Hi, we want a spotlight that hangs from the electrified ceiling tracks our shop and café customers already have. It takes an ordinary PAR20 bulb with an E27 screw cap, 63 mm across and 85 mm long. Customers change it from the front, and it should sit at least 5 mm behind the mouth so that it doesn't glare from the side. Plan on 100,000 a year, for dry indoor rooms.

The track is fixed: 30 mm wide, 15 mm high, with a 14 mm slot between two ledges 1.5 mm thick. Heights are from its bottom face. A live conductor runs along each side, 8.3 to 11 mm from the middle, facing down at 7.5 mm. A bare earth bar runs along the middle of the roof, at 13 mm. The live side's ledge has a polarity lip 10.5 mm from the middle, so the light must refuse to go in the wrong way round. Earth has to connect first and let go last. Staff put the light up and take it down without tools, with no more than 10 N on any release, and it mustn't come off when somebody swings it round.

It has to point in any direction round the room, from level to straight down, and stay where it's put, without anyone being able to twist the wires off. It may hang no more than 200 mm below the track in any position, with a housing up to 75 mm across, and weigh under 250 g with its bulb. People will pull it down with 100 N and push sideways on the mouth with 25 N. Supply is 127 or 220 V. Most bulbs will be 7 W LEDs, but allow for lamps up to 40 W. Keep 3 mm between live metal and any other metal, make the metal people touch safe if a wire comes loose, and keep it cool enough to aim by hand while lit.

---

**A housing round a 63 mm bulb**

I start at the bulb, because it sets the housing. An aluminium tube of 66 mm with a 1 mm wall has a bore of 64. After 70 µm of powder coat that leaves 0.43 mm a side. A 1.5 mm wall round the same bore would add 37 g and take the light past 250 g. The length adds up from the rear: 17 mm of pedestal behind the lamp holder, 22 to the bulb's tip, 85 of bulb and 6 of recess make 130.

A drawn cup would save a separate rear cover, but then the nut that holds the can to its swivel has to be tightened from the mouth, 99 mm away. With an open tube it is 31 mm from the rear end. So I take extruded 6063 tube, sawn, faced, bored and drilled, and close it with a die-cast cover pressed in.

The swivel's place along the can follows from the drop. The tilt axis lies 61 mm below the track's face. The lowest point is the lower edge of the grip round the mouth, with the can about 52° below level. With the swivel 31 mm from the rear, that edge is 99 mm along the can and 79 mm across it from the tilt axis, so 127 mm away, and hangs at 61 + 127 = 188 mm. With the swivel 10 mm from the rear it would hang at 205. Moving it much further forward doesn't work either: the can's rear end already rises to 7 mm below the adapter's underside.

A 40 W filament lamp would bring the bare can to about 90 °C, too hot to aim by. An inner shield with a 5 mm air gap would need a housing of about 78 mm, over the limit. So a plastic grip goes round the can's front, 74 mm across, 25 mm long and 14 g. Its 1.5 mm skin stands about 2.4 mm off the can on six ribs, and a slit lets it spring on. Covering the front warms the can to about 95 °C, 70 K over a room at 25. Air, radiation and ribs pass about 25 W/m²K to the grip, which gives off about 12, so it takes 25/37 of those 70 K and reaches about 72 °C. Household appliances are allowed 85 °C on a plastic grip that is held briefly.

**Holding on to the track**

One way to lock is a fixed box with a knob that turns wings and contacts inside the track. That needs a second bearing and gives the wires another quarter turn of twist. I turn the whole adapter instead, so the wings can be rigid and moulded in one piece with the lid.

The lid's post is 13.4 mm in the 14 mm slot. Its wings lie along the slot on the way in and over the ledges after 90°. They reach 10 and 12.5 mm, so only the short one clears the polarity lip. The wrong way round, the adapter stops after about 35°, before its blades reach a conductor.

The worst load on the wings is the sideways push with the mouth's edge at its lowest: 25 N at 188 mm is 4.7 N·m. Levered over the track's edge, 23 mm from the opposite wing, it makes about 200 N. At the wing's root, 10.7 × 2.5 mm, that is 200 × 2.4 / 11.1 = 43 MPa. Plain polycarbonate yields near 60, which leaves little for the corners there, so the lid is PBT with 30% glass, which breaks near 120.

A spring latch stands 3.8 mm into the slot and blocks turning back. A finger pulls it down 4.5 mm. The spring's rate is 0.57 N/mm, so it gives 3.0 N at rest and 5.6 N fully down.

The live contacts are phosphor bronze strips, 0.25 mm thick, that the conductors press down 1.1 mm as the adapter turns. Each rocks on a bead, so its long tail bends too; I expect 3 to 5 N. The earth contact's crown is 1.2 mm from the post's axis. It meets its bar during the push, before any turn, and leaves it last.

**Two friction joints with wires through them**

The stem turns in a bearing 8.5 mm long in the adapter's floor. A wave washer squeezes it with 120 N, more than the 100 N pull, so no gap opens under that pull. The two rubbing faces have mean radii of about 6 mm, which at a friction of 0.2 gives 120 × 0.2 × 12 mm = 0.29 N·m.

"Any direction" means a full turn, and one fixed stop can't give that, because the tab and the block each take up some angle. With a 45° tab and a 30° block I would get 285°. I add a loose ring: the washer's tab turns 270° round the ring's lug, and the lug moves 90° between two blocks. Together they make 360°.

For tilt, a tongue on the knuckle lies in a slot in the stem. If a screw simply pinched the cheeks, the friction would depend on the gap, and an as-cast tongue can vary by 0.2 mm. So the tongue is 6.7 mm in a slot of 7, and a disc spring draws it against one cheek with 357 N. The friction acts at about 3.3 mm on the tongue and 1.6 mm under the screw's head: 0.35 N·m at a friction of 0.2, or 0.21 when well greased. The can, cover, holder and bulb are about 155 g at 50 mm, and the grip 14 g at 96 mm, so they need about 0.09.

At the tilt stops the push makes 25 N × 99 mm = 2.5 N·m. The knuckle's neck is a U section, because the wires pass through it. With about 75 mm⁴ it sees 2500 × 3.8 / 75, about 125 MPa, against a yield of 160.

**Making the metal safe**

Double insulation would need a second rated layer on wires that bend round a hub in a channel 4.3 mm wide. The track has an earth bar, so I earth the metal. The third wire ends on a cast saddle washer, which the knuckle's nut clamps against the can's bare bore. The cover is earthed through its bare press fit, the knuckle through its nut, and the stem through the pivot screw and unpainted rubbing faces. In the adapter the wires weave over a rib and under two fins, which keeps pulls off the solder.

The cap that keeps the live contacts in place has no screw. A metal one, connected to nothing, would lie about 2 mm from the live blades through solid plastic, short of the 3 mm asked for. Instead a six-sided peg on the cap is pressed into a round hole in the post. The conductors press the blades away from the cap, so the peg carries next to nothing.

**Processes and bought parts**

At 100,000 a year the adapter body, lid, contact cap, latch and front grip are injection moulded in flame-retardant plastic, with draft and cored bosses; the lid needs a slide under each wing. Contacts come from progressive dies, with bend radii of three thicknesses or more. The stem is die-cast zinc. The knuckle, saddle washer and cover are die-cast aluminium, machined only at threads and fits. The stop washer is stamped and the stop ring sintered. I buy the E27 holder, lamp nuts in M10×1 and M8×1, screws, friction springs, cable bush and FEP wire.

**Order of assembly**

The grip is glued round the can's front with silicone. Saddle washer and knuckle go on the can, and the nut is tightened from the rear. The wires are led through the stem and knuckle, and the earth tag is screwed on. The holder is screwed to the cover and wired, and the cover pressed in. The stem goes over the tongue, with its disc spring and a threadlocked screw. Then come the adapter body, stop ring, stop washer, wave washer, nut and bush. The contacts are fitted to the lid, the live ones under their pressed-in cap, and soldered, the spring and latch dropped in, and the lid screwed down. The bulb goes in last.

**Check against the brief**

- Bulb: size and recess met, 6 mm behind the mouth and with 0.43 mm a side, of which the holder's position may take up to 0.2. PAR20 lamps of 64 mm or more won't go in. Fingers reach only the bulb's face, so changing it by hand is to be tested.
- Track fit, polarity and earth order: met for the section given. The rigid wings take ledges up to 1.7 mm, so I want real track measured before the lid's mould is cut.
- Release: met, 5.6 N plus a little sliding friction. The latch blocks turning while the light is swung: at the pan stop its tip takes 2.5 N·m / 15 mm, about 165 N, which is 37 MPa on the 3 × 1.5 mm that meets the ledge, against polycarbonate's 60.
- Direction: met, 360°; play in the stop washer adds about 3°. Tilt: met, 90°. The pan stops keep the wires from being twisted off, but their strength at 2.5 N·m is still to be worked out.
- Stays put: met, 0.21 N·m at the low end against 0.09.
- Drop: met, 188 mm at the worst tilt and 160 mm pointing straight down. Width: met, 74 mm at the grip and 66 behind it.
- Supply: met, with a holder rated 250 V and wires rated 300 V.
- Mass: met with a 28 g LED bulb, at 229 g, or about 234 with wires. Bulbs over 44 g break the limit, as glass lamps of 40 W usually will; the buyer is still to be asked whether it covers those.
- 100 N pull: met by estimate, at most some 35 MPa in the lid against about 120; to be pull-tested.
- 25 N push: the wing root, and the neck in bending, hold by the sums above. Those sums don't cover the twist in the neck's open U section when a level can is pushed against the pan stop. That makes 2500 × 1.2 / 9.3, about 320 MPa in shear, where the alloy yields near 95. The neck is short, which helps by an unknown amount, so before release its walls must be thickened or closed into a box and worked out again. The post, thinned by the contacts' pockets, may see some 65 MPa; to be tested too.
- 3 mm to bare live metal: missed in one place. As the light goes in and turns, the earth contact's leg passes about 1.6 mm from a track conductor. Before release the earth leg must become narrower and move inward until it passes the conductor at 3 mm. The live blades must become narrower too, to stay 3 mm from the leg, so the force of all three contacts and the post's strength are to be worked out again.
- Safe metal: met by layout. The stem's earth path runs through a greased joint, so its resistance is to be tested.
- Cool enough to aim: expected with a 7 W LED and, at the grip, with a 40 W filament lamp, by the sum above; both to be tested. With the filament lamp the can behind the grip is at about 95 °C, too hot to hold. This stays open: the grip must cover more of the can, unless the buyer, not yet asked, rules such lamps out.

The changes to the earth leg, the live blades, the neck and the grip asked for above aren't in the model yet.

design.py (build123d, millimetres) builds the pieces and their assembly, and ends with product, the parts list, where each made piece names the folder of its shop programs. Its other words: bodies: what moves as one, the first standing still; joins: how the copies of a body hold; joints: a tree, each at 0 in the pose drawn; holds_by: the pair that keeps a setting, or hand, or load; stops: copies that meet at the end of a range; followers: pushed along until they touch; springs: their two ends; cables: drawn only; order: each copy with the way it comes from, and how far; show: about six seconds of the product at work; stands: false if it is held, hung or bolted down; mounted: what a wall, door or bench holds; comes_out: pulls right out; pushed: stays until it is moved on; carries: the load of its use; yearly: how many are made in a year; spec: the ratings, loads, sizes and flows of such a product; tolerances: datums, sizes and fits that matter, by piece. Part 1 of 2:

FILE: design.py
"""Track spotlight for a PAR20 E27 bulb: twist-in adapter, pan and tilt swivel, aluminium can."""
from math import copysign, cos, hypot, radians, sin, sqrt, tan

from build123d import *


HANG = 164.1
TILT = 47  # can below level
TILT_TRAVEL = 90

# Adapter body; z = 0 is its underside
BODY_L, BODY_W, BODY_H, BODY_CORNER, BODY_ROUND, BODY_EDGE = 38, 34, 23, 4, 1, 0.6
BOSS_D, BOSS_H, BOSS_EDGE, COLLAR_D, COLLAR_H = 19, 2.5, 1, 14.5, 0.5
POINTER_W, POINTER_H, POINTER_END = 1.5, 0.8, 15
DRAFT, PLAY, FIT = 0.6, 0.25, 0.15
WALL, FLOOR, RIM, RIB, GUIDE_LIP = 1.8, 2, 1.2, 1.6, 2
BEARING_D, BEARING_BORE, BEARING_WAIST, BEARING_TOP = 13.6, 10.2, 1, 5.5  # the stem's bearing
SCREW_X, SCREW_Y, PILLAR_D, PILOT_D, PILOT_DEPTH = 10, 11, 4.8, 1.8, 17
GUIDE_TOP, PEG_X, PEG_D, PEG_H = 15, 14.6, 2.7, 11

# Strain relief: the wires weave over a rib of the body and under two fins of the lid
RELIEF_X, RELIEF_Y, RELIEF_W, RELIEF_TOP, RELIEF_PITCH, FIN_T, FIN_BOTTOM = -9.5, -12.5, 4.8, 17, 3.3, 1.2, 16.2

# Track, 30 x 15 with a slot of 14; heights are taken from its face. A live conductor runs along each side, 8.3 to 11 from the middle,
# a bare earth bar along the middle of the roof, and a polarity lip on the live side's ledge, 10.5 from the middle
TRACK_SLOT, LEDGE_T, CONDUCTOR_H, EARTH_BAR_H = 14, 1.5, 7.5, 13
CONTACT_PRESS, EARTH_PRESS = 1.1, 1

# Lid and head
LID_T, CUP_D, CUP_FLOOR, GATE_SUNK = 3, 7, 0.5, 0.5
HEAD_SEAT_D, HEAD_SEAT_DEPTH, SCREW_CLEAR = 4.6, 2, 2.4
POST_D, POCKET_Y, DECK_T = 13.4, 5, 2.5
WING_W, WING_T, WING_GAP, WING_LEAD, WING_CORNER = 11, 2.5, 1.7, 0.5, 1.5
LIVE_WING, NEUTRAL_WING = 10, 12.5  # only the short wing clears the polarity lip
CAP_D, CAP_H, STEP_X, STEP_H, STEP_BOSS_D = 13.5, 2.2, 2.3, 1, 4
CAP_PEG_D, CAP_PEG_L, CAP_PEG_X, CAP_PEG_GRIP = 2, 4, 3.5, 0.08  # plastic, since a metal screw would be too near the live blades
LID_Z = BODY_H - LID_T
PILLAR_TOP = LID_Z - CUP_FLOOR
GATE_X = RIM + FIT + GATE_SUNK - BODY_L / 2
TRACK_Z = BODY_H + WING_GAP - LEDGE_T
DECK_Z = TRACK_Z + CONDUCTOR_H + CONTACT_PRESS
SCREW_PLACES = [(SCREW_X, -SCREW_Y), (-SCREW_X, SCREW_Y)]

# Contacts
CONTACT_T, CONTACT_W, CONTACT_BEND, CONTACT_TIP_R = 0.25, 4, 0.9, 1.5
BEAD_Y, TAIL_L, TAIL_SLANT, TAIL_SLOT = 3.7, 15.2, 4, 1
CONTACT_KNEE, CONTACT_REACH, SKI_ANGLE = 9, 11.6, 35
SOLDER_D, SOLDER_END = 1.2, 1.5
BEAD_Z = DECK_Z - CONTACT_T - CONTACT_BEND
TAIL_STRAIGHT = TAIL_L - (CONTACT_BEND + CONTACT_T / 2) * tan(radians(45 - TAIL_SLANT / 2))
SOLDER = Pos(0, BEAD_Y, BEAD_Z - DECK_Z) * Rot(-TAIL_SLANT, 0, 0) * Pos(0, -CONTACT_BEND, SOLDER_END - TAIL_STRAIGHT)  # a tail's hole, on its outer face
EARTH_T, EARTH_BEND, EARTH_ANGLE, EARTH_TIP, EARTH_SEAT, EARTH_END = 0.4, 1.2, 30, 1.3, 20.7, 15.5
EARTH_TAIL_X, EARTH_FIX_X, EARTH_LEG_X, EARTH_GROOVE_X, EARTH_CROWN_X, EARTH_BOSS_BOTTOM = -13.8, -10, -6.2, -4.2, -1.2, 11.5
EARTH_CROWN_Z = TRACK_Z + EARTH_BAR_H + EARTH_PRESS - EARTH_T / 2 + (EARTH_BEND + EARTH_T / 2) * (1 / cos(radians(EARTH_ANGLE)) - 1)
EARTH_LINE = [(EARTH_TAIL_X, EARTH_END), (EARTH_TAIL_X, EARTH_SEAT + EARTH_T / 2), (EARTH_LEG_X, EARTH_SEAT + EARTH_T / 2),
              *[(x, EARTH_CROWN_Z - abs(x - EARTH_CROWN_X) * tan(radians(EARTH_ANGLE))) for x in (EARTH_LEG_X, EARTH_CROWN_X, EARTH_CROWN_X + EARTH_TIP)]]

# Latch
PAD_W, PAD_FACE, PAD_BOTTOM, PAD_TOP = 10.5, 19.7, 0.5, 24.5
GRIP_W, GRIP_H, GRIP_PROUD, GRIP_FIRST, GRIP_PITCH, GRIPS = 9, 1.6, 0.8, 3, 8, 3
STROKE, TIP_H, TIP_T, TIP_RIB = 4.5, 4, 3, 2
RAIL_X, RAIL_T, RAIL_W, TIP_W, TIP_LEAD = 16.8, 1.5, 2.8, 13.6, 1  # the tip fills the track's slot
ARM_L, ARM_W, ARM_T, ARM_CHEEK = 5.2, 8.4, 1.8, 2
SPRING_D, SPRING_WIRE, SPRING_COILS, SPRING_FREE = 4, 0.45, 14, 21.5
SPRING_L = LID_Z - ARM_T - FLOOR

# Stem; z = 0 is the pivot
PIVOT_DROP = 38
STEM_D, STEM_END, STEM_END_R = 12.7, 6, 5
SLOT_W, SLOT_ROOF, WIREWAY_W, WIREWAY_TOP = 7, 4.2, 4.6, 5
STEM_BORE, BORE_WAIST, WAIST_Z, WIREWAY_R = 5.6, 5, 26, 4
SPIGOT_D, SPIGOT_FLATS, FLATS_L, PITCH, LEAD_IN = 10, 7.6, 6, 1, 0.6  # M10x1 lamp thread
PIVOT_D, PIVOT_L, PIVOT_CLEAR, PIVOT_SEAT_D, PIVOT_SEAT_Y, PIVOT_FLOOR = 3, 10, 3.1, 8.4, 4.8, 5.2
TILT_SPRING_H, PAN_SPRING_H = 0.55, 0.5  # the two friction springs as set
BUSH_BORE, BUSH_L, BUSH_RIM, BUSH_RIM_T = 4.2, 3, 7.5, 0.8

# Pan stop: the washer's tab takes the ring's lug along until that meets a block in the body
PAN_LIMIT, LUG_ANGLE, RING_LIMIT, BLOCK_ANGLE = 180, 45, 45, 30
STOP_D, STOP_HOLE, STOP_T, TAB_R, TAB_CORNER = 17, 10.2, 1.5, 11.2, 0.75
RING_T, RING_HOLE, LUG_IN, LUG_OUT, BLOCK_H = 3.2, 14, 8.8, 11.8, 3
TAB_ANGLE = 360 - LUG_ANGLE - 2 * (PAN_LIMIT - RING_LIMIT)
SHOULDER_Z = PIVOT_DROP - BOSS_H - COLLAR_H
STEM_TOP = PIVOT_DROP + BEARING_TOP - PLAY + FLATS_L

# Knuckle; z = 0 is the pivot, x points along the can
FOOT_D, FOOT_TOP, FOOT_CROWN, CAN_GAP = 10.5, 6.8, 0.3, 9.5
TONGUE_T, EYE_R, NECK_FRONT, NECK_BACK = 6.7, 4.1, 3, 3.3
CHANNEL_W, CHANNEL_END, HUB_R = 4.3, 8, 2.6  # way for the wires
NIPPLE_D, NIPPLE_L, NIPPLE_BORE, NIPPLE_FLATS, ROOT_D, ROOT_L = 8, 7.6, 4.6, 7, 8.3, 1  # M8x1 lamp thread
SLOT_Y = (TONGUE_T - SLOT_W) / 2

# Can; z runs along its axis from the knuckle to the mouth
CAN_D, CAN_L, CAN_WALL, CAN_BACK, CAN_EDGE = 66, 130, 1, 31, 0.2
CAN_HOLE, SEAT_D, SEAT_L = 8.5, 64.4, 11.5
FRONT_D, FRONT_L, FRONT_T, FRONT_RIBS, FRONT_RIB_W, FRONT_SLIT = 74, 25, 1.5, 6, 1.5, 1.5  # the grip round its front
AXIS_DROP = CAN_GAP + CAN_D / 2

# Rear cover; z = 0 is its outer face
COVER_H, COVER_T, COVER_GRIP, COVER_BAND, COVER_LEAD = 11, 1.3, 0.08, 4, 0.3
PEDESTAL_H, PEDESTAL_W, PEDESTAL_FLOOR, CAST_DRAFT = 17, 9.6, 2, 1.5
VENT_D, VENT_R, VENTS = 4, 22, 8
COVER_D = SEAT_D + COVER_GRIP

# Saddle washer with the earth stud, and E27 holder
SADDLE_BACK, SADDLE_FRONT, SADDLE_W, SADDLE_T = 9, 12.5, 16, 2.2
STUD_X, STUD_Y, STUD_Z, STUD_WALL, EARTH_TAP = 7, 13, 24.8, 3, 3
FIXING_PITCH, FIXING_CLEAR, FIXING_PILOT = 18, 3.1, 2.3
HOLDER_D, HOLDER_L, TERMINAL_Y, TERMINAL_DEPTH = 38, 45, 12, 5
TAG_T, TAG_L, LOCK_T, SMALL_LOCK_T, NUT_T, WIRE_D, SLEEVE_D = 0.5, 9, 0.8, 0.4, 3, 1.5, 3.8
SADDLE_Z = CAN_D / 2 - CAN_WALL - SADDLE_T
HOLDER_BACK = CAN_BACK - PEDESTAL_H
STUD = Pos(STUD_X + (CAN_D / 2 - CAN_WALL - STUD_Z) * tan(radians(CAST_DRAFT)), STUD_Y, STUD_Z) * Rot(0, -90 - CAST_DRAFT, 0)  # on the lug's rear face

# PAR20 bulb; z = 0 is the tip of its cap
BULB_D, BULB_L, BULB_RECESS = 63, 85, 6
E27_D, E27_PITCH, E27_START, E27_END = 26.4, 3.63, 5, 23  # E27 cap and holder thread to IEC 60061
LIP_R, DISH_R, DISH_DEPTH, LENS_R, CONE_R, LED_R, LED_DEPTH = 29, 25, 1.5, 20, 15.5, 8, 6.5
LENS_T, FACETS = 1.5, 40
BULB_Z = CAN_L - CAN_BACK - BULB_RECESS - BULB_L
HOLDER_SEAT = BULB_Z + HOLDER_BACK
LENS_Z = BULB_L - DISH_DEPTH - LENS_T

UP = (Align.CENTER, Align.CENTER, Align.MIN)
RIGHT = (Align.MIN, Align.CENTER)


def level(z):
    return Plane.XY.offset(z)


def plan(inset=0):
    """The adapter's outline at its top."""
    with BuildSketch() as outline:
        Rectangle(BODY_L - 2 * inset, BODY_W - 2 * inset)
        chamfer(outline.vertices(), BODY_CORNER - inset * (2 - sqrt(2)))
        fillet(outline.vertices(), BODY_ROUND)
    return outline.sketch


def wedge(angle, reach):
    """A triangle from the axis, even about +x."""
    side = reach * tan(radians(angle / 2))
    with BuildSketch() as triangle:
        Polygon((0, 0), (reach, -side), (reach, side), align=None)
    return triangle.sketch


def sector(angle):
    """A piece of the circle that the pan stop's lug runs on."""
    with BuildSketch() as piece:
        Circle(LUG_OUT)
        Circle(LUG_IN, mode=Mode.SUBTRACT)
        add(wedge(angle, LUG_OUT + 1), mode=Mode.INTERSECT)
    return piece.sketch


def bent_strip(plane, middle_line, thickness, radius, width):
    """A strip bent along a line through the middle of its thickness."""
    with BuildPart() as strip:
        with BuildSketch(plane):
            with BuildLine():
                FilletPolyline(middle_line, radius=radius + thickness / 2)
            trace(line_width=thickness)
        extrude(amount=width / 2, both=True)
    return strip.part


def turned(profile):
    """A solid of revolution about z from (radius, z) corners."""
    with BuildPart() as solid:
        with BuildSketch(Plane.XZ):
            Polygon(*profile, align=None)
        revolve(axis=Axis.Z)
    return solid.part


def body_outside():
    with BuildPart() as body:
        with BuildSketch(level(BODY_H)):
            add(plan())
        extrude(amount=-BODY_H, taper=DRAFT)
        fillet(body.edges().group_by(Axis.Z)[0], BODY_EDGE)
        with BuildSketch():
            Circle(BOSS_D / 2)
        extrude(amount=-BOSS_H, taper=3)
        fillet(body.edges().group_by(Axis.Z)[0], BOSS_EDGE)
        with BuildSketch(level(-BOSS_H)):
            Circle(COLLAR_D / 2)
        extrude(amount=-COLLAR_H, taper=10)
        # Pointer from the boss to the latch
        with BuildSketch():
            Rectangle(POINTER_END, POINTER_W, align=RIGHT)
        extrude(amount=-POINTER_H, taper=10)
    return body.part


def make_adapter_body():
    with BuildPart() as body:
        add(body_outside())
        # Room inside, with a ledge for the lid
        for inset, bottom in ((RIM, LID_Z), (WALL, FLOOR)):
            with BuildSketch(level(BODY_H)):
                add(plan(inset))
            extrude(amount=bottom - BODY_H, taper=DRAFT, mode=Mode.SUBTRACT)
        # Screw pillars tied to the walls
        with BuildSketch(level(FLOOR)):
            with Locations(SCREW_PLACES):
                Circle(PILLAR_D / 2)
        extrude(amount=PILLAR_TOP - FLOOR, taper=DRAFT)
        with BuildSketch(level(FLOOR)):
            with Locations([(x, copysign(BODY_W / 2 - RIM - PILLAR_D / 2, y)) for x, y in SCREW_PLACES]):
                Rectangle(RIB, PILLAR_D)
        extrude(amount=PILLAR_TOP - FLOOR - 1, taper=DRAFT)
        with BuildSketch(level(PILLAR_TOP)):
            with Locations(SCREW_PLACES):
                Circle(PILOT_D / 2)
        extrude(amount=-PILOT_DEPTH, taper=DRAFT, mode=Mode.SUBTRACT)
        # Notched rib of the strain relief
        with BuildSketch(level(FLOOR)):
            with Locations((RELIEF_X, RELIEF_Y)):
                RectangleRounded(RIB, RELIEF_W + 2 * RIB, 0.4)
        extrude(amount=LID_Z - PLAY - FLOOR, taper=DRAFT)
        with Locations((RELIEF_X, RELIEF_Y, RELIEF_TOP)):
            Box(2 * RIB, RELIEF_W, LID_Z - RELIEF_TOP, align=UP, mode=Mode.SUBTRACT)
        # Guides behind the latch's rails
        back, side, front = RAIL_X - RAIL_T - PLAY, TIP_W / 2 + PLAY, BODY_L / 2 - RIM
        with BuildSketch(level(FLOOR)):
            Polygon((back, side - GUIDE_LIP), (back, side), (front, side), (front, side + RIB), (back - RIB, side + RIB), (back - RIB, side - GUIDE_LIP), align=None)
            mirror(about=Plane.XZ)
        extrude(amount=GUIDE_TOP - FLOOR, taper=DRAFT)
        # Spring peg, and the two blocks that stop the pan
        with BuildSketch(level(FLOOR)):
            with Locations((PEG_X, 0)):
                Circle(PEG_D / 2)
        extrude(amount=PEG_H, taper=1)
        with BuildSketch(level(FLOOR)):
            for side in (1, -1):
                add(sector(BLOCK_ANGLE), rotation=180 + side * (RING_LIMIT + (LUG_ANGLE + BLOCK_ANGLE) / 2))
        extrude(amount=BLOCK_H)
        # Slot for the latch
        lean = (BODY_H + 1) * tan(radians(DRAFT))
        with BuildSketch(level(BODY_H)):
            with Locations((RAIL_X - FIT - lean, 0)):
                Rectangle(BODY_L / 2, PAD_W + 2 * (FIT + lean), align=RIGHT)
        extrude(amount=-BODY_H - 1, taper=DRAFT, mode=Mode.SUBTRACT)
        # Bearing for the stem
        with BuildSketch(level(FLOOR)):
            Circle(BEARING_D / 2)
        extrude(amount=BEARING_TOP - FLOOR, taper=DRAFT)
        for reach in (BEARING_TOP - BEARING_WAIST, -BEARING_WAIST - BOSS_H - COLLAR_H):
            with BuildSketch(level(BEARING_WAIST)):
                Circle(BEARING_BORE / 2)
            extrude(amount=reach, taper=-DRAFT, mode=Mode.SUBTRACT)
    return body.part


def wing(reach):
    # Points along +y; its bevel leads it onto the ledge
    with BuildSketch() as outline:
        Trapezoid(WING_W, reach + 1, 90 - 2 * DRAFT, align=(Align.CENTER, Align.MIN))
        Circle(reach, mode=Mode.INTERSECT)
        fillet(outline.vertices().filter_by_position(Axis.Y, 1, reach), WING_CORNER)
    with BuildPart() as blade:
        for height, taper in ((WING_T - WING_LEAD, 1), (-WING_LEAD - 0.1, 60)):
            with BuildSketch(level(BODY_H + WING_GAP + WING_LEAD)):
                add(outline.sketch)
            extrude(amount=height, taper=taper)
    return blade.part


def ledge_gaps():
    # The room under the wings, drafted toward both sides
    slope, under = tan(radians(DRAFT)), BODY_H + WING_GAP
    with BuildPart() as gaps:
        with BuildSketch(Plane.YZ):
            Polygon((0, BODY_H), (BODY_W, BODY_H - BODY_W * slope), (BODY_W, under + (BODY_W - TRACK_SLOT / 2) * slope), (0, under - TRACK_SLOT / 2 * slope), align=None)
            mirror(about=Plane.YZ)
        extrude(amount=WING_W / 2 + PLAY, both=True)
    return gaps.part


def tail_pockets():
    # A pocket in the post for each live contact's tail, which bears on the foot of the wall between them
    slant = radians(TAIL_SLANT)
    wall = BEAD_Y - (CONTACT_BEND + CONTACT_T) / cos(slant) - (BEAD_Z - LID_Z) * tan(slant)
    with BuildPart() as pockets:
        with BuildSketch(level(LID_Z)):
            with GridLocations(0, POCKET_Y + wall, 1, 2):
                RectangleRounded(CONTACT_W + 2 * PLAY, POCKET_Y - wall, PLAY)
        extrude(amount=DECK_Z - DECK_T - LID_Z, taper=DRAFT)
    return pockets.part


def cap_step(play=0):
    # Keys the cap to the post, with a boss round the hole for its peg
    with BuildSketch() as step:
        Circle(POST_D / 2 - 0.1 + 2 * play)
        with Locations((STEP_X - play, 0)):
            Rectangle(POST_D, 2 * POST_D, align=RIGHT, mode=Mode.INTERSECT)
        with Locations((CAP_PEG_X, 0)):
            Circle(STEP_BOSS_D / 2 + play)
    return step.sketch


def earth_trough():
    # The plan of the trough in the lid, and of the groove in post and cap, that the earth contact lies in
    back = EARTH_TAIL_X - TAIL_SLOT
    with BuildSketch() as trough:
        with Locations((back, 0)):
            RectangleRounded(EARTH_GROOVE_X - back, HEAD_SEAT_D, PLAY, align=RIGHT)
    return trough.sketch

def make_lid():
    # Closes the body and hangs in the track
    with BuildPart() as lid:
        with BuildSketch(level(LID_Z)):
            add(plan(RIM + FIT))
            with Locations((RAIL_X - TIP_T - PLAY, 0)):
                Rectangle(BODY_L / 2, TIP_W + 2 * PLAY, align=RIGHT, mode=Mode.SUBTRACT)
            # The rear edge stands back, so the gate's vestige clears the body's rim; the corners locate the lid
            split(bisect_by=Plane.YZ.offset(GATE_X))
        extrude(amount=LID_T, taper=1)
        # Wings and post
        add(wing(LIVE_WING))
        add(wing(NEUTRAL_WING), rotation=(0, 0, 180))
        add(ledge_gaps(), mode=Mode.SUBTRACT)
        with BuildSketch(level(BODY_H - PLAY)):
            Circle(POST_D / 2)
        extrude(amount=DECK_Z - BODY_H + PLAY, taper=DRAFT)
        with BuildSketch(level(DECK_Z)):
            add(cap_step())
        extrude(amount=STEP_H, taper=2)
        with BuildSketch(level(DECK_Z + STEP_H)):
            with Locations((CAP_PEG_X, 0)):
                Circle(CAP_PEG_D / 2)
        extrude(amount=-CAP_PEG_L - PLAY, taper=DRAFT, mode=Mode.SUBTRACT)
        # A slot for each tail, and a bead that its contact rocks on
        add(tail_pockets(), mode=Mode.SUBTRACT)
        top, slot = DECK_Z - DECK_T, BEAD_Y - CONTACT_BEND - TAIL_SLOT
        with BuildSketch(Plane.YZ):
            Polygon((slot, top), (slot + TAIL_SLOT, top), (slot + TAIL_SLOT, BEAD_Z), (POST_D, BEAD_Z), (POST_D, DECK_Z), (slot, DECK_Z), align=None)
            with Locations((BEAD_Y, BEAD_Z)):
                Circle(CONTACT_BEND, mode=Mode.SUBTRACT)
            mirror(about=Plane.YZ)
        extrude(amount=CONTACT_W / 2 + FIT, both=True, mode=Mode.SUBTRACT)
        # A fin between the two live solder joints, and the two fins of the strain relief
        with BuildSketch(level(LID_Z)):
            RectangleRounded(CONTACT_W + 2, FIN_T, 0.5)
            with Locations((RELIEF_X - RELIEF_PITCH, RELIEF_Y), (RELIEF_X + RELIEF_PITCH, RELIEF_Y)):
                RectangleRounded(FIN_T, RELIEF_W, 0.5)
        extrude(amount=FIN_BOTTOM - LID_Z, taper=DRAFT)
        # Trough for the earth contact, with a boss for its screw and a slot for its tail
        with BuildSketch(level(LID_Z)):
            offset(earth_trough(), FIN_T)
        extrude(amount=EARTH_SEAT - RIB - LID_Z, taper=2)
        with BuildSketch(level(LID_Z)):
            with Locations((EARTH_FIX_X, 0)):
                Circle(PILLAR_D / 2)
        extrude(amount=EARTH_BOSS_BOTTOM - LID_Z, taper=DRAFT)
        with BuildSketch(level(EARTH_SEAT)):
            add(earth_trough())
        extrude(amount=DECK_Z - EARTH_SEAT, taper=-DRAFT, mode=Mode.SUBTRACT)
        with BuildSketch(level(EARTH_SEAT)):
            with Locations((EARTH_FIX_X, 0)):
                Circle(PILOT_D / 2)
        extrude(amount=EARTH_BOSS_BOTTOM - EARTH_SEAT, taper=DRAFT, mode=Mode.SUBTRACT)
        with Locations((EARTH_TAIL_X + EARTH_T / 2, 0, EARTH_SEAT)):
            Box(2 * TAIL_SLOT, CONTACT_W + 2 * FIT, 2 * RIB, mode=Mode.SUBTRACT)
        # Sunk screw seats
        with BuildSketch(level(LID_Z)):
            with Locations(SCREW_PLACES):
                Circle(CUP_D / 2)
        extrude(amount=-CUP_FLOOR, taper=2)
        with Locations([(x, y, BODY_H) for x, y in SCREW_PLACES]):
            CounterBoreHole(SCREW_CLEAR / 2, HEAD_SEAT_D / 2, HEAD_SEAT_DEPTH)
    return lid.part


def make_contact_cap():
    # Keeps both live contacts on their beads; the corners of its six-sided peg crush in the post's round hole
    with BuildPart() as cap:
        with BuildSketch():
            Circle(CAP_D / 2)
        extrude(amount=CAP_H, taper=1)
        extrude(earth_trough(), amount=CAP_H, mode=Mode.SUBTRACT)
        extrude(cap_step(FIT), amount=STEP_H, mode=Mode.SUBTRACT)
        with BuildSketch(level(STEP_H)):
            with Locations((CAP_PEG_X, 0)):
                RegularPolygon((CAP_PEG_D + CAP_PEG_GRIP) / 2, 6)
        extrude(amount=-CAP_PEG_L, taper=DRAFT)
    return cap.part

def make_contact():
    # The track's conductor rides up the ski and presses the blade down 1.1, with 3.3 N; blade and tail bend together, and bear 1.7
    mid, slant = CONTACT_T / 2, radians(TAIL_SLANT)
    corner = BEAD_Y - (CONTACT_BEND + mid) * tan(radians(45 - TAIL_SLANT / 2))
    line = [(corner - TAIL_L * sin(slant), -mid - TAIL_L * cos(slant)), (corner, -mid), (CONTACT_KNEE, -mid),
            (CONTACT_REACH, -mid - (CONTACT_REACH - CONTACT_KNEE) * tan(radians(SKI_ANGLE)))]
    with BuildPart() as contact:
        add(bent_strip(Plane.YZ, line, CONTACT_T, CONTACT_BEND, CONTACT_W))
        fillet(contact.edges().filter_by(lambda edge: edge.length < 2 * CONTACT_T).group_by(Axis.Y)[-1], CONTACT_TIP_R)
        with Locations(SOLDER * Rot(-90, 0, 0)):
            Hole(SOLDER_D / 2, 2 * CONTACT_T)
    return contact.part


def make_earth_contact():
    # The bar presses it down 1, with 5.5 N; the leg bends, and bears 1.5
    with BuildPart() as leaf:
        add(bent_strip(Plane.XZ, EARTH_LINE, EARTH_T, EARTH_BEND, CONTACT_W))
        with Locations((EARTH_FIX_X, 0, EARTH_SEAT)):
            Hole(SCREW_CLEAR / 2, 2 * EARTH_T)
        with Locations(Plane.YZ.offset(EARTH_TAIL_X) * Pos(0, EARTH_END + SOLDER_END)):
            Hole(SOLDER_D / 2, EARTH_T)
    return leaf.part


def make_latch():
    """In the body's frame, at the top of its stroke."""
    back, arm_z = Plane.YZ.offset(RAIL_X), LID_Z - ARM_T
    foot = (Align.CENTER, Align.MIN)
    with BuildPart() as latch:
        with BuildSketch(back):
            with Locations((0, PAD_BOTTOM)):
                RectangleRounded(PAD_W, PAD_TOP - PAD_BOTTOM, 0.6, align=foot)
        extrude(amount=PAD_FACE - RAIL_X, taper=1)
        with BuildSketch(Plane.YZ.offset(PAD_FACE)):
            with Locations([(0, GRIP_FIRST + i * GRIP_PITCH) for i in range(GRIPS)]):
                Rectangle(GRIP_W, GRIP_H)
        extrude(amount=GRIP_PROUD, taper=15)
        # Two rails, joined by the tip that stands in the track
        with BuildSketch(back) as rails:
            with Locations((0, FLOOR + STROKE)):
                Rectangle(TIP_W, BODY_H + TIP_H - FLOOR - STROKE, align=foot)
                Rectangle(TIP_W - 2 * RAIL_W, arm_z - FLOOR - STROKE, align=foot, mode=Mode.SUBTRACT)
            chamfer(rails.vertices().group_by(Axis.Y)[-1], TIP_LEAD)
        extrude(amount=-RAIL_T)
        # Ribs that widen the tip's flanks, which take the turning load
        with BuildSketch(back):
            with Locations((0, LID_Z)):
                Rectangle(TIP_W, LID_T + TIP_H - TIP_LEAD, align=foot)
                Rectangle(TIP_W - 2 * TIP_RIB, LID_T + TIP_H, align=foot, mode=Mode.SUBTRACT)
        extrude(amount=-TIP_T)
        # Arm with a seat for the spring
        with BuildSketch(back):
            with Locations((0, arm_z - ARM_CHEEK)):
                Rectangle(ARM_W, ARM_T + ARM_CHEEK, align=foot)
                Rectangle(SPRING_D + 2 * PLAY, ARM_CHEEK, align=foot, mode=Mode.SUBTRACT)
        extrude(amount=-ARM_L, taper=DRAFT)
    return latch.part


def make_latch_spring():
    with BuildPart() as spring:
        Cylinder(SPRING_D / 2, SPRING_L, align=UP)
        Hole(SPRING_D / 2 - SPRING_WIRE)
    return spring.part


def stem_outside():
    with BuildPart() as stem:
        with Locations((0, 0, -STEM_END)):
            Cylinder(STEM_D / 2, STEM_END + SHOULDER_Z, align=UP)
        fillet(stem.edges().group_by(Axis.Z)[0], STEM_END_R)
        # Spigot, and the seat of the disc spring on the far cheek
        Cylinder(SPIGOT_D / 2, STEM_TOP, align=UP)
        chamfer(stem.edges().group_by(Axis.Z)[-1], LEAD_IN)
        with BuildSketch(Plane.XZ.offset(-PIVOT_SEAT_Y)):
            Circle(PIVOT_SEAT_D / 2)
        extrude(amount=-STEM_D / 4, taper=-10, mode=Mode.SUBTRACT)
    return stem.part


def spigot_flats():
    # What is taken off the spigot to key the stop washer
    with BuildPart() as flats:
        with BuildSketch(level(STEM_TOP - FLATS_L)):
            with GridLocations(0, SPIGOT_FLATS + 2, 1, 2):
                Rectangle(STEM_D, 2)
        extrude(amount=FLATS_L + 1)
    return flats.part


def stem_wireway():
    # The bore, which bends out through the front above the pivot with no edge for the wires to slide on
    r, bend_z = STEM_BORE / 2, WIREWAY_TOP + WIREWAY_R
    bend = Axis((r + WIREWAY_R - FIT, 0, bend_z), (0, -1, 0))
    with BuildPart() as way:
        with BuildSketch(level(bend_z)):
            with Locations((r - FIT, 0)):
                SlotOverall(2 * WIREWAY_W, WIREWAY_W, align=(Align.MAX, Align.CENTER))
        revolve(axis=bend, revolution_arc=90)
        split(bisect_by=Plane.YZ)
        add(turned([(0, 0), (r, 0), (BORE_WAIST / 2, WAIST_Z), (r, STEM_TOP), (0, STEM_TOP)]))
    return way.part


def make_stem():
    with BuildPart() as stem:
        add(stem_outside())
        add(spigot_flats(), mode=Mode.SUBTRACT)
        add(stem_wireway(), mode=Mode.SUBTRACT)
        # Slot; its roof stops the can level and pointing down
        with Locations((0, SLOT_Y, -STEM_END)):
            Box(STEM_D, SLOT_W, STEM_END + SLOT_ROOF, align=UP, mode=Mode.SUBTRACT)
        # The pivot screw turns in the far cheek, and its tip in a blind hole of the near one
        with BuildSketch(Plane.XZ.offset(PIVOT_FLOOR)):
            Circle(PIVOT_CLEAR / 2)
        extrude(amount=-STEM_D, mode=Mode.SUBTRACT)
    return stem.part


def make_stop_washer():
    # Keyed to the stem, so that panning can't turn the nut; its tab meets the ring's lug
    with BuildPart() as washer:
        with BuildSketch() as outline:
            Circle(STOP_D / 2)
            add(wedge(TAB_ANGLE, TAB_R))
            fillet(outline.vertices().group_by(Axis.X)[-1], TAB_CORNER)
        extrude(amount=STOP_T)
        with BuildSketch():
            Circle(STOP_HOLE / 2)
            Rectangle(STOP_D, SPIGOT_FLATS + FIT, mode=Mode.INTERSECT)
        extrude(amount=STOP_T, mode=Mode.SUBTRACT)
    return washer.part


def make_stop_ring():
    # Turns round the stem's bearing, under the stop washer; its free travel lets the pan reach a whole turn
    with BuildPart() as ring:
        with BuildSketch():
            Circle(LUG_OUT)
            add(wedge(LUG_ANGLE, LUG_OUT + 1), mode=Mode.INTERSECT)
            Circle(STOP_D / 2)
            Circle(RING_HOLE / 2, mode=Mode.SUBTRACT)
        extrude(amount=RING_T)
        extrude(sector(LUG_ANGLE), amount=BEARING_TOP + STOP_T - FLOOR)
    return ring.part


def knuckle_channel(side, reach=FOOT_D):
    # The way for the wires round the hub, between the tongue's flanks: in front (side 1) or behind (-1)
    start, bottom = (-CHANNEL_W / 2, -CHANNEL_END) if side > 0 else (0, 0)
    with BuildPart() as channel:
        with BuildSketch(Plane.YZ):
            with Locations((0, bottom)):
                Rectangle(CHANNEL_W, SLOT_ROOF + 1 - bottom, align=(Align.CENTER, Align.MIN))
        extrude(amount=side * reach, taper=-1)
        if side > 0:
            extrude(channel.faces().sort_by(Axis.X)[0], amount=-start, taper=1)
        with BuildSketch(Plane.XZ):
            Circle(HUB_R)
            if side > 0:
                with Locations((0, -HUB_R)):
                    Rectangle(FOOT_D, 2 * FOOT_D, align=(Align.MAX, Align.MIN))
        extrude(amount=SLOT_W, both=True, mode=Mode.SUBTRACT)
    return channel.part


def knuckle_bore():
    # The way for the wires through nipple and foot, with a bell mouth
    end, r = -CAN_GAP - NIPPLE_L, NIPPLE_BORE / 2
    return turned([(0, end), (r + 0.5, end), (r + 0.15, end + 0.3), (r, end + 0.8), (r - 0.2, 0.1 - CHANNEL_END), (0, 0.1 - CHANNEL_END)])


def nipple_flats():
    # What is taken off the nipple to key it to the saddle washer
    with BuildPart() as flats:
        with BuildSketch(level(-CAN_GAP - ROOT_L)):
            with GridLocations(0, NIPPLE_FLATS + 2, 1, 2):
                Rectangle(FOOT_D, 2)
        extrude(amount=-NIPPLE_L, taper=-DRAFT)
    return flats.part


def make_knuckle():
    with BuildPart() as knuckle:
        # Foot, with a saddle that lies on the can
        r, top = FOOT_D / 2, -FOOT_TOP
        add(turned([(0, top), (NIPPLE_BORE / 2, top), (r, top - FOOT_CROWN), (r, -CAN_GAP - 1), (0, -CAN_GAP - 1)]))
        with Locations((0, 0, -AXIS_DROP)):
            Cylinder(CAN_D / 2, 2 * FOOT_D, rotation=(0, 90, 0), mode=Mode.SUBTRACT)
        # Threaded nipple, on a root that centres it in the can's hole
        with Locations((0, 0, -CAN_GAP - ROOT_L)):
            Cylinder(ROOT_D / 2, ROOT_L + 1, align=UP)
        with Locations((0, 0, -CAN_GAP - NIPPLE_L)):
            Cylinder(NIPPLE_D / 2, NIPPLE_L, align=UP)
        chamfer(knuckle.edges().group_by(Axis.Z)[0], LEAD_IN)
        add(nipple_flats(), mode=Mode.SUBTRACT)
        # Tongue: its top stops the can level, its back stops it pointing down; the hub is tapped for the pivot screw
        stop = SLOT_ROOF
        with BuildSketch(Plane.XZ):
            Circle(EYE_R)
            Polygon((-NECK_BACK, top - 1), (NECK_FRONT, top - 1), (stop, -1), (stop, stop), (1, stop), (0, EYE_R - 0.1),
                    (0.1 - EYE_R, 0), (-stop, -1), (-stop, -stop), (-NECK_BACK, top + 1), align=None)
            Circle(PIVOT_D / 2, mode=Mode.SUBTRACT)
        extrude(amount=TONGUE_T / 2, both=True)
        Cylinder(r, 2 * AXIS_DROP, mode=Mode.INTERSECT)
        add([knuckle_channel(1), knuckle_channel(-1), knuckle_bore()], mode=Mode.SUBTRACT)
    return knuckle.part


def make_can():
    # Earthed through the saddle washer: the rear 45 of the bore and the spot under the knuckle's foot are bare metal
    with BuildPart() as can:
        with Locations((0, 0, -CAN_BACK)):
            Cylinder(CAN_D / 2, CAN_L, align=UP)
            Hole(CAN_D / 2 - CAN_WALL)
            # Press seat for the rear cover
            Cylinder(SEAT_D / 2, SEAT_L, align=UP, mode=Mode.SUBTRACT)
        rims = can.edges().filter_by(GeomType.CIRCLE).group_by(Axis.Z)
        chamfer(rims[0] + rims[-1], CAN_EDGE)
        with BuildSketch(Plane.YZ):
            Circle(CAN_HOLE / 2)
        extrude(amount=-CAN_D, mode=Mode.SUBTRACT)
    return can.part


def make_front_grip():
    # In the can's frame. Ribs hold its skin off the hot can, and the slit on top lets it spring on
    front = CAN_L - CAN_BACK
    back, r = front - FRONT_L, FRONT_D / 2
    end = r - FRONT_L * tan(radians(DRAFT))
    with BuildPart() as grip:
        add(turned([(r - FRONT_T, back), (r - 0.5, back), (r, back + 0.5), (end, front - 0.5), (end - 0.5, front), (end - FRONT_T, front)]))
        with BuildSketch(level(back)):
            with PolarLocations(CAN_D / 2, FRONT_RIBS, 180 / FRONT_RIBS):
                Rectangle(2 * end - FRONT_T - CAN_D, FRONT_RIB_W)
            Circle(CAN_D / 2, mode=Mode.SUBTRACT)
        extrude(amount=FRONT_L)
        with Locations((-r, 0, 0)):
            Box(4 * FRONT_T, FRONT_SLIT, CAN_L, align=UP, mode=Mode.SUBTRACT)
    return grip.part


def cover_well():
    # Cores out the pedestal from behind
    with BuildPart() as well:
        with BuildSketch(level(PEDESTAL_H - PEDESTAL_FLOOR)):
            SlotCenterToCenter(FIXING_PITCH, PEDESTAL_W - 2 * COVER_T)
        extrude(amount=PEDESTAL_FLOOR - PEDESTAL_H, taper=-CAST_DRAFT)
    return well.part


def make_rear_cover():
    # Pressed into the can's bare seat, flush with the rim, which holds and earths it.
    # Skirt and pedestal are turned together, so the holder stands square on the can's axis
    r, band, inner = COVER_D / 2, SEAT_D / 2 - 0.1, SEAT_D / 2 - COVER_T - COVER_LEAD
    with BuildPart() as cover:
        add(turned([(0, 0), (band - 0.35, 0), (band - 0.05, 0.3), (band, COVER_BAND), (r, COVER_BAND), (r, COVER_H - 1), (r - COVER_LEAD, COVER_H),
                    (inner + COVER_LEAD, COVER_H), (inner, COVER_T + 0.8), (inner - 0.8, COVER_T), (0, COVER_T)]))
        with BuildSketch(level(PEDESTAL_H)):
            SlotCenterToCenter(FIXING_PITCH, PEDESTAL_W)
        extrude(amount=COVER_T - PEDESTAL_H, taper=-CAST_DRAFT)
        fillet(cover.faces().filter_by(Plane.XY).sort_by(Axis.Z)[1].inner_wires()[0].edges(), 0.8)
        add(cover_well(), mode=Mode.SUBTRACT)
        with GridLocations(FIXING_PITCH, 0, 2, 1):
            Hole(FIXING_CLEAR / 2)
        with PolarLocations(VENT_R, VENTS):
            Hole(VENT_D / 2)
    return cover.part


def saddle_casting():
    # The origin is on the can's axis under the knuckle, x toward the mouth
    r = CAN_D / 2 - CAN_WALL
    with BuildPart() as saddle:
        with BuildSketch(level(r)):
            with Locations((-SADDLE_BACK, 0)):
                RectangleRounded(SADDLE_BACK + SADDLE_FRONT, SADDLE_W, 1, align=RIGHT)
        extrude(amount=-SADDLE_T, taper=CAST_DRAFT)
        # Lug for the earth screw, in front of the nut so that a spanner reaches that from the rear
        with BuildSketch(level(r)):
            with Locations((STUD_X, STUD_Y + STUD_WALL)):
                RectangleRounded(SADDLE_FRONT - STUD_X, STUD_Y + STUD_WALL - SADDLE_W / 2 + 2, 0.5, align=(Align.MIN, Align.MAX))
        extrude(amount=STUD_Z - STUD_WALL - r, taper=CAST_DRAFT)
        Cylinder(r, CAN_D, rotation=(0, 90, 0), mode=Mode.INTERSECT)
        with BuildSketch(level(SADDLE_Z)):
            Circle(CAN_HOLE / 2)
            Rectangle(CAN_HOLE, NIPPLE_FLATS + 0.1, mode=Mode.INTERSECT)
        extrude(amount=SADDLE_T, mode=Mode.SUBTRACT)
    return saddle.part


def make_saddle_washer():
    # Carries the earth screw; the knuckle nut draws its bare back onto the can's bare bore with 1.5 kN
    with BuildPart() as saddle:
        add(saddle_casting())
        with Locations(STUD):
            Hole(EARTH_TAP / 2, SADDLE_FRONT - STUD_X)
    return saddle.part


# Bought parts


def make_holder():
    # E27 lamp holder with two screw terminals in its back
    seat, mouth = HOLDER_SEAT, HOLDER_SEAT + E27_END - 1
    with BuildPart() as holder:
        r, bore = HOLDER_D / 2, E27_D / 2
        add(turned([(0, 0), (r - 2, 0), (r, 2), (r, HOLDER_L), (r - 3, HOLDER_L), (r - 3, mouth), (bore, mouth), (bore, seat), (0, seat)]))
        with GridLocations(FIXING_PITCH, 0, 2, 1):
            Cylinder(FIXING_PILOT / 2, 10, align=UP, mode=Mode.SUBTRACT)
        with GridLocations(0, 2 * TERMINAL_Y, 1, 2):
            Cylinder(1, TERMINAL_DEPTH, align=UP, mode=Mode.SUBTRACT)
    return holder.part

def make_bulb():
    r, face = BULB_D / 2, BULB_L - DISH_DEPTH
    with BuildPart() as bulb:
        with BuildSketch(Plane.XZ) as section:
            with BuildLine():
                Polyline((r, 70), (r, BULB_L - 11), (LIP_R, BULB_L), (DISH_R + 1.5, BULB_L), (DISH_R, face), (LENS_R, face), (LENS_R, LENS_Z - LED_DEPTH),
                         (0, LENS_Z - LED_DEPTH), (0, E27_END), (14, E27_END), (15, 34))
                Spline((15, 34), (24, 52), (r, 70), tangents=((0.2, 1), (0.1, 1)))
            make_face()
            fillet(section.vertices().group_by(Axis.Y)[-1], 0.8)
        revolve(axis=Axis.Z)
    return bulb.part


def make_bulb_cap():
    return turned([(0, 0), (5, 0), (E27_D / 2, E27_START), (E27_D / 2, E27_END), (0, E27_END)])


def make_bulb_reflector():
    """The faceted cone behind the lens."""
    with BuildPart() as cone:
        with Locations((0, 0, LENS_Z - LED_DEPTH)):
            Cylinder(LENS_R, LED_DEPTH, align=UP)
        for radius, depth in ((LED_R, LED_DEPTH), (LED_R + 3.5, LED_DEPTH * 0.65), (CONE_R - 1.5, LED_DEPTH * 0.3), (CONE_R, 0)):
            with BuildSketch(level(LENS_Z - depth)):
                RegularPolygon(radius, FACETS, major_radius=False)
        loft(ruled=True, mode=Mode.SUBTRACT)
    return cone.part


def make_bulb_led():
    """The honeycomb diffuser over the LEDs."""
    with BuildPart() as led:
        with Locations((0, 0, LENS_Z - LED_DEPTH)):
            Cylinder(LED_R, 2, align=UP)
        with BuildSketch(level(LENS_Z - LED_DEPTH + 2)):
            with Locations([cell for cell in HexLocations(0.6, 15, 15) if hypot(cell.position.X, cell.position.Y) < LED_R - 0.7]):
                RegularPolygon(0.55, 6)
        extrude(amount=0.2)
    return led.part


def make_bulb_lens():
    with BuildPart() as lens:
        with Locations((0, 0, LENS_Z)):
            Cylinder(LENS_R, LENS_T, align=UP)
        with BuildSketch(level(LENS_Z + LENS_T)):
            for radius, turn in ((CONE_R + 1.1, 0), (LENS_R - 1.3, 180 / FACETS)):
                with PolarLocations(radius, FACETS, turn):
                    Rectangle(1.8, 2.2)
        extrude(amount=0.4, taper=50)
    return lens.part


def make_washer(bore, outside, thickness):
    with BuildPart() as washer:
        Cylinder(outside / 2, thickness, align=UP)
        Hole(bore / 2)
    return washer.part


def make_wire_bush():
    # Drawn with its ribs crushed in the stem's bore
    bore, shank, rim = BUSH_BORE / 2, STEM_BORE / 2, BUSH_RIM / 2
    return turned([(bore, -BUSH_L), (shank - 0.02, -BUSH_L), (shank + 0.01, 0), (rim, 0), (rim, BUSH_RIM_T), (bore + 0.6, BUSH_RIM_T), (bore, 0)])


def make_toothed_washer(bore, outside, thickness):
    with BuildPart() as washer:
        add(make_washer(bore, outside, thickness))
        with PolarLocations(bore / 2, 8):
            Box((outside - bore) / 2.5, bore / 7, thickness, align=UP, mode=Mode.SUBTRACT)
    return washer.part


def make_earth_tag():
    with BuildPart() as tag:
        with BuildSketch():
            Circle(3)
            Rectangle(TAG_L, 3, align=RIGHT)
            Circle(1.6, mode=Mode.SUBTRACT)
        extrude(amount=TAG_T)
    return tag.part


def make_nut(thread, flats, height):
    with BuildPart() as nut:
        with BuildSketch():
            RegularPolygon(flats / 2, 6, major_radius=False)
        extrude(amount=height)
        r, edge = flats / 2, height / 5
        add(turned([(thread / 2, 0), (r, 0), (1.16 * r, edge), (1.16 * r, height - edge), (r, height), (thread / 2, height)]), mode=Mode.INTERSECT)
    return nut.part


def make_screw(thread, length, head, height, point=0.3, socket=False):
    r = thread / 2
    with BuildPart() as screw:
        add(turned([(0, -length), (max(r - point, 0.2), -length), (r, point - length), (r, 0), (head / 2, 0), (head / 2, height), (0, height)]))
        fillet(screw.edges().group_by(Axis.Z)[-1], height * (0.85 if socket else 0.5))
        with BuildSketch(level(height)):
            if socket:
                RegularPolygon(1, 6, major_radius=False)
            else:
                Rectangle(head / 2, 0.6)
                Rectangle(0.6, head / 2)
        extrude(amount=-0.6 * height, mode=Mode.SUBTRACT)
    return screw.part


ADAPTER = Pos(0, 0, HANG)
STEM = Pos(0, 0, HANG - PIVOT_DROP)
HEAD = STEM * Rot(0, TILT, 0)
AXIS = HEAD * Pos(0, 0, -AXIS_DROP)
LAMP = AXIS * Rot(0, 90, 0)
BULB = LAMP * Pos(0, 0, BULB_Z)
PIVOT = STEM * Pos(0, PIVOT_SEAT_Y, 0) * Rot(-90, 0, 0)
COVER = LAMP * Pos(0, 0, -CAN_BACK)
WELL = COVER * Pos(0, 0, PEDESTAL_H - PEDESTAL_FLOOR) * Rot(180, 0, 0)
TAG = AXIS * STUD * Rot(0, 0, 135)

if __name__ == "__main__":
    contact = make_contact()
    small_screw, holder_screw = make_screw(2.2, 9.5, 4.2, 1.8, 1.8), make_screw(2.9, 9.5, 5.5, 2.4, 2.3)
    assembly = Compound(children=[
        ADAPTER * make_adapter_body(),  # Adapter body-1
        ADAPTER * make_lid(),  # Lid-1
        ADAPTER * Pos(0, 0, DECK_Z) * make_contact_cap(),  # Contact cap-1
        *[ADAPTER * Pos(0, 0, DECK_Z) * Rot(0, 0, turn) * contact for turn in (0, 180)],  # Contact
        ADAPTER * make_earth_contact(),  # Earth contact-1
        *[ADAPTER * Pos(x, y, BODY_H - HEAD_SEAT_DEPTH) * small_screw for x, y in SCREW_PLACES],  # Adapter screw
        ADAPTER * Pos(EARTH_FIX_X, 0, EARTH_SEAT + EARTH_T) * small_screw,  # Adapter screw-3
        ADAPTER * make_latch(),  # Latch-1
        ADAPTER * Pos(PEG_X, 0, FLOOR) * make_latch_spring(),  # Latch spring-1
        STEM * make_stem(),  # Stem-1
        STEM * Pos(0, 0, STEM_TOP) * make_wire_bush(),  # Wire bush-1
        ADAPTER * Pos(0, 0, FLOOR) * Rot(0, 0, 180) * make_stop_ring(),  # Stop ring-1
        ADAPTER * Pos(0, 0, BEARING_TOP) * make_stop_washer(),  # Stop washer-1
        ADAPTER * Pos(0, 0, BEARING_TOP + STOP_T) * make_washer(10.5, 16, PAN_SPRING_H),  # Pan wave spring-1
        ADAPTER * Pos(0, 0, BEARING_TOP + STOP_T + PAN_SPRING_H) * make_nut(SPIGOT_D, 14, NUT_T),  # Stem nut-1
        PIVOT * make_washer(3.2, 8, TILT_SPRING_H),  # Tilt disc spring-1
        PIVOT * Pos(0, 0, TILT_SPRING_H) * make_screw(PIVOT_D, PIVOT_L, 5.7, 1.65, socket=True),  # Pivot screw-1
        HEAD * make_knuckle(),  # Knuckle-1
        LAMP * make_can(),  # Can-1
        LAMP * make_front_grip(),  # Front grip-1
        AXIS * make_saddle_washer(),  # Saddle washer-1
        AXIS * Pos(0, 0, SADDLE_Z - LOCK_T) * make_toothed_washer(8.4, 15, LOCK_T),  # Toothed washer-1
        AXIS * Pos(0, 0, SADDLE_Z - LOCK_T - NUT_T) * make_nut(NIPPLE_D, 12, NUT_T),  # Knuckle nut-1
        TAG * make_earth_tag(),  # Earth tag-1
        TAG * Pos(0, 0, TAG_T) * make_toothed_washer(3.2, 6, SMALL_LOCK_T),  # Small lock washer-1
        TAG * Pos(0, 0, TAG_T + SMALL_LOCK_T) * make_screw(EARTH_TAP, 6, 5.6, 2.4),  # Earth screw-1
        COVER * make_rear_cover(),  # Rear cover-1
        COVER * Pos(0, 0, PEDESTAL_H) * make_holder(),  # Lamp holder-1
        *[WELL * Pos(side * FIXING_PITCH / 2, 0, 0) * holder_screw for side in (1, -1)],  # Holder screw
        BULB * make_bulb(),  # Bulb-1
        BULB * make_bulb_cap(),  # Bulb cap-1
        BULB * make_bulb_reflector(),  # Bulb reflector-1
        BULB * make_bulb_led(),  # Bulb LED-1
        BULB * make_bulb_lens(),  # Bulb lens-1
    ])


def at(frame, x=0, y=0, z=0):
    return list((frame * Pos(x, y, z)).position)


def way(frame, x=0, y=0, z=0):
    return list((frame * Pos(x, y, z)).position - frame.position)


def through_swivel(out, side):
    """A lane down the stem, round the knuckle's hub and through its nipple."""
    lane = HUB_R + SLEEVE_D / 2 + 0.15 + out
    return [
        ["stem", at(STEM, out, side, STEM_TOP - 1), [0, 0, -1]],
        ["stem", at(STEM, 0.3 + out, side, WIREWAY_TOP + WIREWAY_R), [0.05, 0, -1]],
        ["stem", at(STEM * Rot(0, 45, 0), 0, side, lane + 0.1), way(Rot(0, 45, 0), 1)],
        ["head", at(HEAD * Rot(0, -20, 0), lane, side, 0), way(HEAD * Rot(0, -20, 0), z=-1)],
        ["head", at(HEAD * Rot(0, 45, 0), lane, side, 0), way(HEAD, -1, 0, -1)],
        ["head", at(HEAD, out, side, -CHANNEL_END), way(HEAD, z=-1)],
        ["head", at(HEAD, out, side, -CAN_GAP - NIPPLE_L), way(HEAD, z=-1)],
    ]


def wire(colour, start, place, out, side, end):
    # 0.5 mm2 FEP wire for 300 V, hooked and soldered in the adapter and clamped in the can.
    # Past the strain relief it makes a loop over the stem, which gives the 7 that the tilt draws and takes the pan's twist
    y, low = RELIEF_Y + place * WIRE_D, FIN_BOTTOM - WIRE_D / 2 - PLAY
    weave = [(RELIEF_X - RELIEF_PITCH, y, low), (RELIEF_X, y, RELIEF_TOP + WIRE_D / 2 + PLAY), (RELIEF_X + RELIEF_PITCH, y, low)]
    return {"d": WIRE_D, "finish": colour + " plastic", "through": [
        *[["adapter", at(ADAPTER, *point), heading] for point, heading in start],
        ["adapter", at(ADAPTER, RELIEF_X - 2 * RELIEF_PITCH, RELIEF_Y / 2, low + place * WIRE_D), [0, -1, 0]],
        *[["adapter", at(ADAPTER, *point), [1, 0, 0]] for point in weave],
        ["adapter", at(ADAPTER, 7 - place * WIRE_D, -4, low), [0, 1, 0]],
        ["adapter", at(ADAPTER, 3.5, 1 - place * WIRE_D, low - 1), [-1, 0, 0]],
        *through_swivel(out, side),
        *[["head", at(AXIS, *point), way(AXIS, *heading)] for point, heading in end]]}


def supply_wire(colour, side):
    hole = Pos(0, 0, DECK_Z) * Rot(0, 0, 90 - 90 * side) * SOLDER
    z = hole.position.Z
    start = [(at(hole), way(hole, 0, 1)), ((-3, side * 5, z), [-1, 0, 0])]
    if side > 0:
        start += [((-5.5, 0, z), [0, -1, 0]), ((-11, -5, z), [-1, 0, 0])]
    end = [((-5, side * 2, HOLDER_D / 2 + 2.5), (-1, 0, 0)), ((-HOLDER_BACK - 3, side * TERMINAL_Y, HOLDER_D / 2 - 5), (-0.5, 0, -1)),
           ((-HOLDER_BACK - 1, side * TERMINAL_Y, 0), (1, 0, 0)), ((TERMINAL_DEPTH - HOLDER_BACK, side * TERMINAL_Y, 0), (1, 0, 0))]
    return wire(colour, start, (1 + side) // 2, -0.4, side * WIRE_D / 2, end)


def earth_wire():
    tag = AXIS.inverse() * TAG
    start = [((EARTH_TAIL_X - EARTH_T / 2, 0, EARTH_END + SOLDER_END), [-1, 0, 0])]
    end = [((1.5, 6, HOLDER_D / 2 + 2), (0, 1, -0.3)), (at(tag, TAG_L + 2, 1, 3), way(tag, 1)), (at(tag, TAG_L - 1, 0, TAG_T), way(tag, -1))]
    return wire("green", start, -1, 0.9, 0, end)  # green and yellow


PAR20 = "PAR20 LED bulb E27 127-220 V 7 W 500 lm"
BULB_PARTS = ["Bulb-1", "Bulb cap-1", "Bulb reflector-1", "Bulb LED-1", "Bulb lens-1"]
FORWARD, BACKWARD, ABOVE = way(AXIS, 1), way(AXIS, -1), [0, 0, 1]

product = {
    "name": "Track spotlight for a PAR20 bulb",
    "yearly": 100000,
    "pieces": {
        "Adapter body": {"folder": "adapter_body", "material": "PC V0", "finish": "black plastic"},
        "Lid": {"folder": "lid", "material": "PBT-GF30 V0", "finish": "black plastic"},
        "Contact cap": {"folder": "contact_cap", "material": "PC V0", "finish": "black plastic"},
        "Latch": {"folder": "latch", "material": "PC V0", "finish": "black plastic"},
        "Latch spring": {"folder": "latch_spring", "material": "stainless steel 304", "finish": "stainless steel"},
        # The contacts' strip is CuSn8 in spring temper, yield 650 MPa
        "Contact": {"folder": "contact", "material": "phosphor bronze", "finish": "tin"},
        "Earth contact": {"folder": "earth_contact", "material": "phosphor bronze", "finish": "tin"},
        "Stem": {"folder": "stem", "material": "zinc", "finish": "black paint", "threads": [  # the alloy is ZP5
            {"male": True, "d": SPIGOT_D, "pitch": PITCH, "from": [0, 0, STEM_TOP], "to": [0, 0, STEM_TOP - FLATS_L + PITCH]}]},
        "Stop washer": {"folder": "stop_washer", "material": "steel DC01", "finish": "zinc steel"},
        "Stop ring": {"folder": "stop_ring", "material": "sintered steel", "finish": "steel"},
        "Knuckle": {"folder": "knuckle", "material": "aluminium A380", "finish": "black paint"},
        "Saddle washer": {"folder": "saddle_washer", "material": "aluminium A380", "finish": "aluminium"},
        # The powder on can and cover is matt and finely textured
        "Can": {"folder": "can", "material": "aluminium 6063-T6", "finish": "#242224 paint"},
        "Rear cover": {"folder": "rear_cover", "material": "aluminium A380", "finish": "#242224 paint"},
        "Front grip": {"folder": "front_grip", "material": "PBT-GF30 V0", "finish": "black plastic"},
        "Adapter screw": {"bought": "TAPPING 2.2x9.5"},
        "Holder screw": {"bought": "TAPPING 2.9x9.5", "finish": "blackened steel"},
        "Earth screw": {"bought": "ISO7045 M3x6"},
        "Pivot screw": {"bought": "ISO7380 M3x10", "finish": "blackened steel"},
        "Tilt disc spring": {"bought": "disc spring 8 x 3.2 x 0.5, free height 0.7, 357 N at 0.55", "material": "spring steel", "finish": "blackened steel"},
        "Pan wave spring": {"bought": "wave spring washer 10.5 x 16 x 0.4, free height 0.75, 120 N at 0.5", "material": "spring steel", "finish": "blackened steel"},
        "Wire bush": {"bought": "ribbed push-in cable bush for a 5.6 hole", "material": "PA6", "finish": "black plastic"},
        # The stem nut sets the pan's friction, and is locked by a nylon patch, since liquid threadlocker cracks PC
        **{name: {"bought": f"lamp nut M{d}x1, {NUT_T} thick", "material": "mild steel S235", "finish": "zinc steel", "threads": [
            {"male": False, "d": d, "pitch": PITCH, "from": [0, 0, 0], "to": [0, 0, NUT_T]}]} for name, d in (("Stem nut", SPIGOT_D), ("Knuckle nut", NIPPLE_D))},
        "Toothed washer": {"bought": "toothed lock washer DIN 6797 J 8.4", "material": "spring steel", "finish": "zinc steel"},
        "Small lock washer": {"bought": "toothed lock washer DIN 6797 J 3.2", "material": "spring steel", "finish": "zinc steel"},
        "Earth tag": {"bought": "ring terminal M3 for 0.5 mm2 wire", "material": "brass C260", "finish": "brass"},
        "Lamp holder": {"bought": "E27 lamp holder 250 V 4 A T210 with screw terminals", "material": "PBT-GF30 V0", "finish": "black plastic", "grams": 30, "threads": [
            {"male": False, "d": E27_D, "pitch": E27_PITCH, "from": [0, 0, HOLDER_SEAT + E27_END - 1], "to": [0, 0, HOLDER_SEAT]}]},
        "Bulb": {"bought": PAR20, "material": "PBT-GF30", "finish": "#e4e4d8 plastic", "grams": 19},
        "Bulb cap": {"bought": PAR20, "material": "aluminium", "finish": "nickel", "grams": 3, "threads": [
            {"male": True, "d": E27_D, "pitch": E27_PITCH, "from": [0, 0, E27_END], "to": [0, 0, E27_START]}]},
        "Bulb reflector": {"bought": PAR20, "material": "PC", "finish": "chrome", "grams": 3},
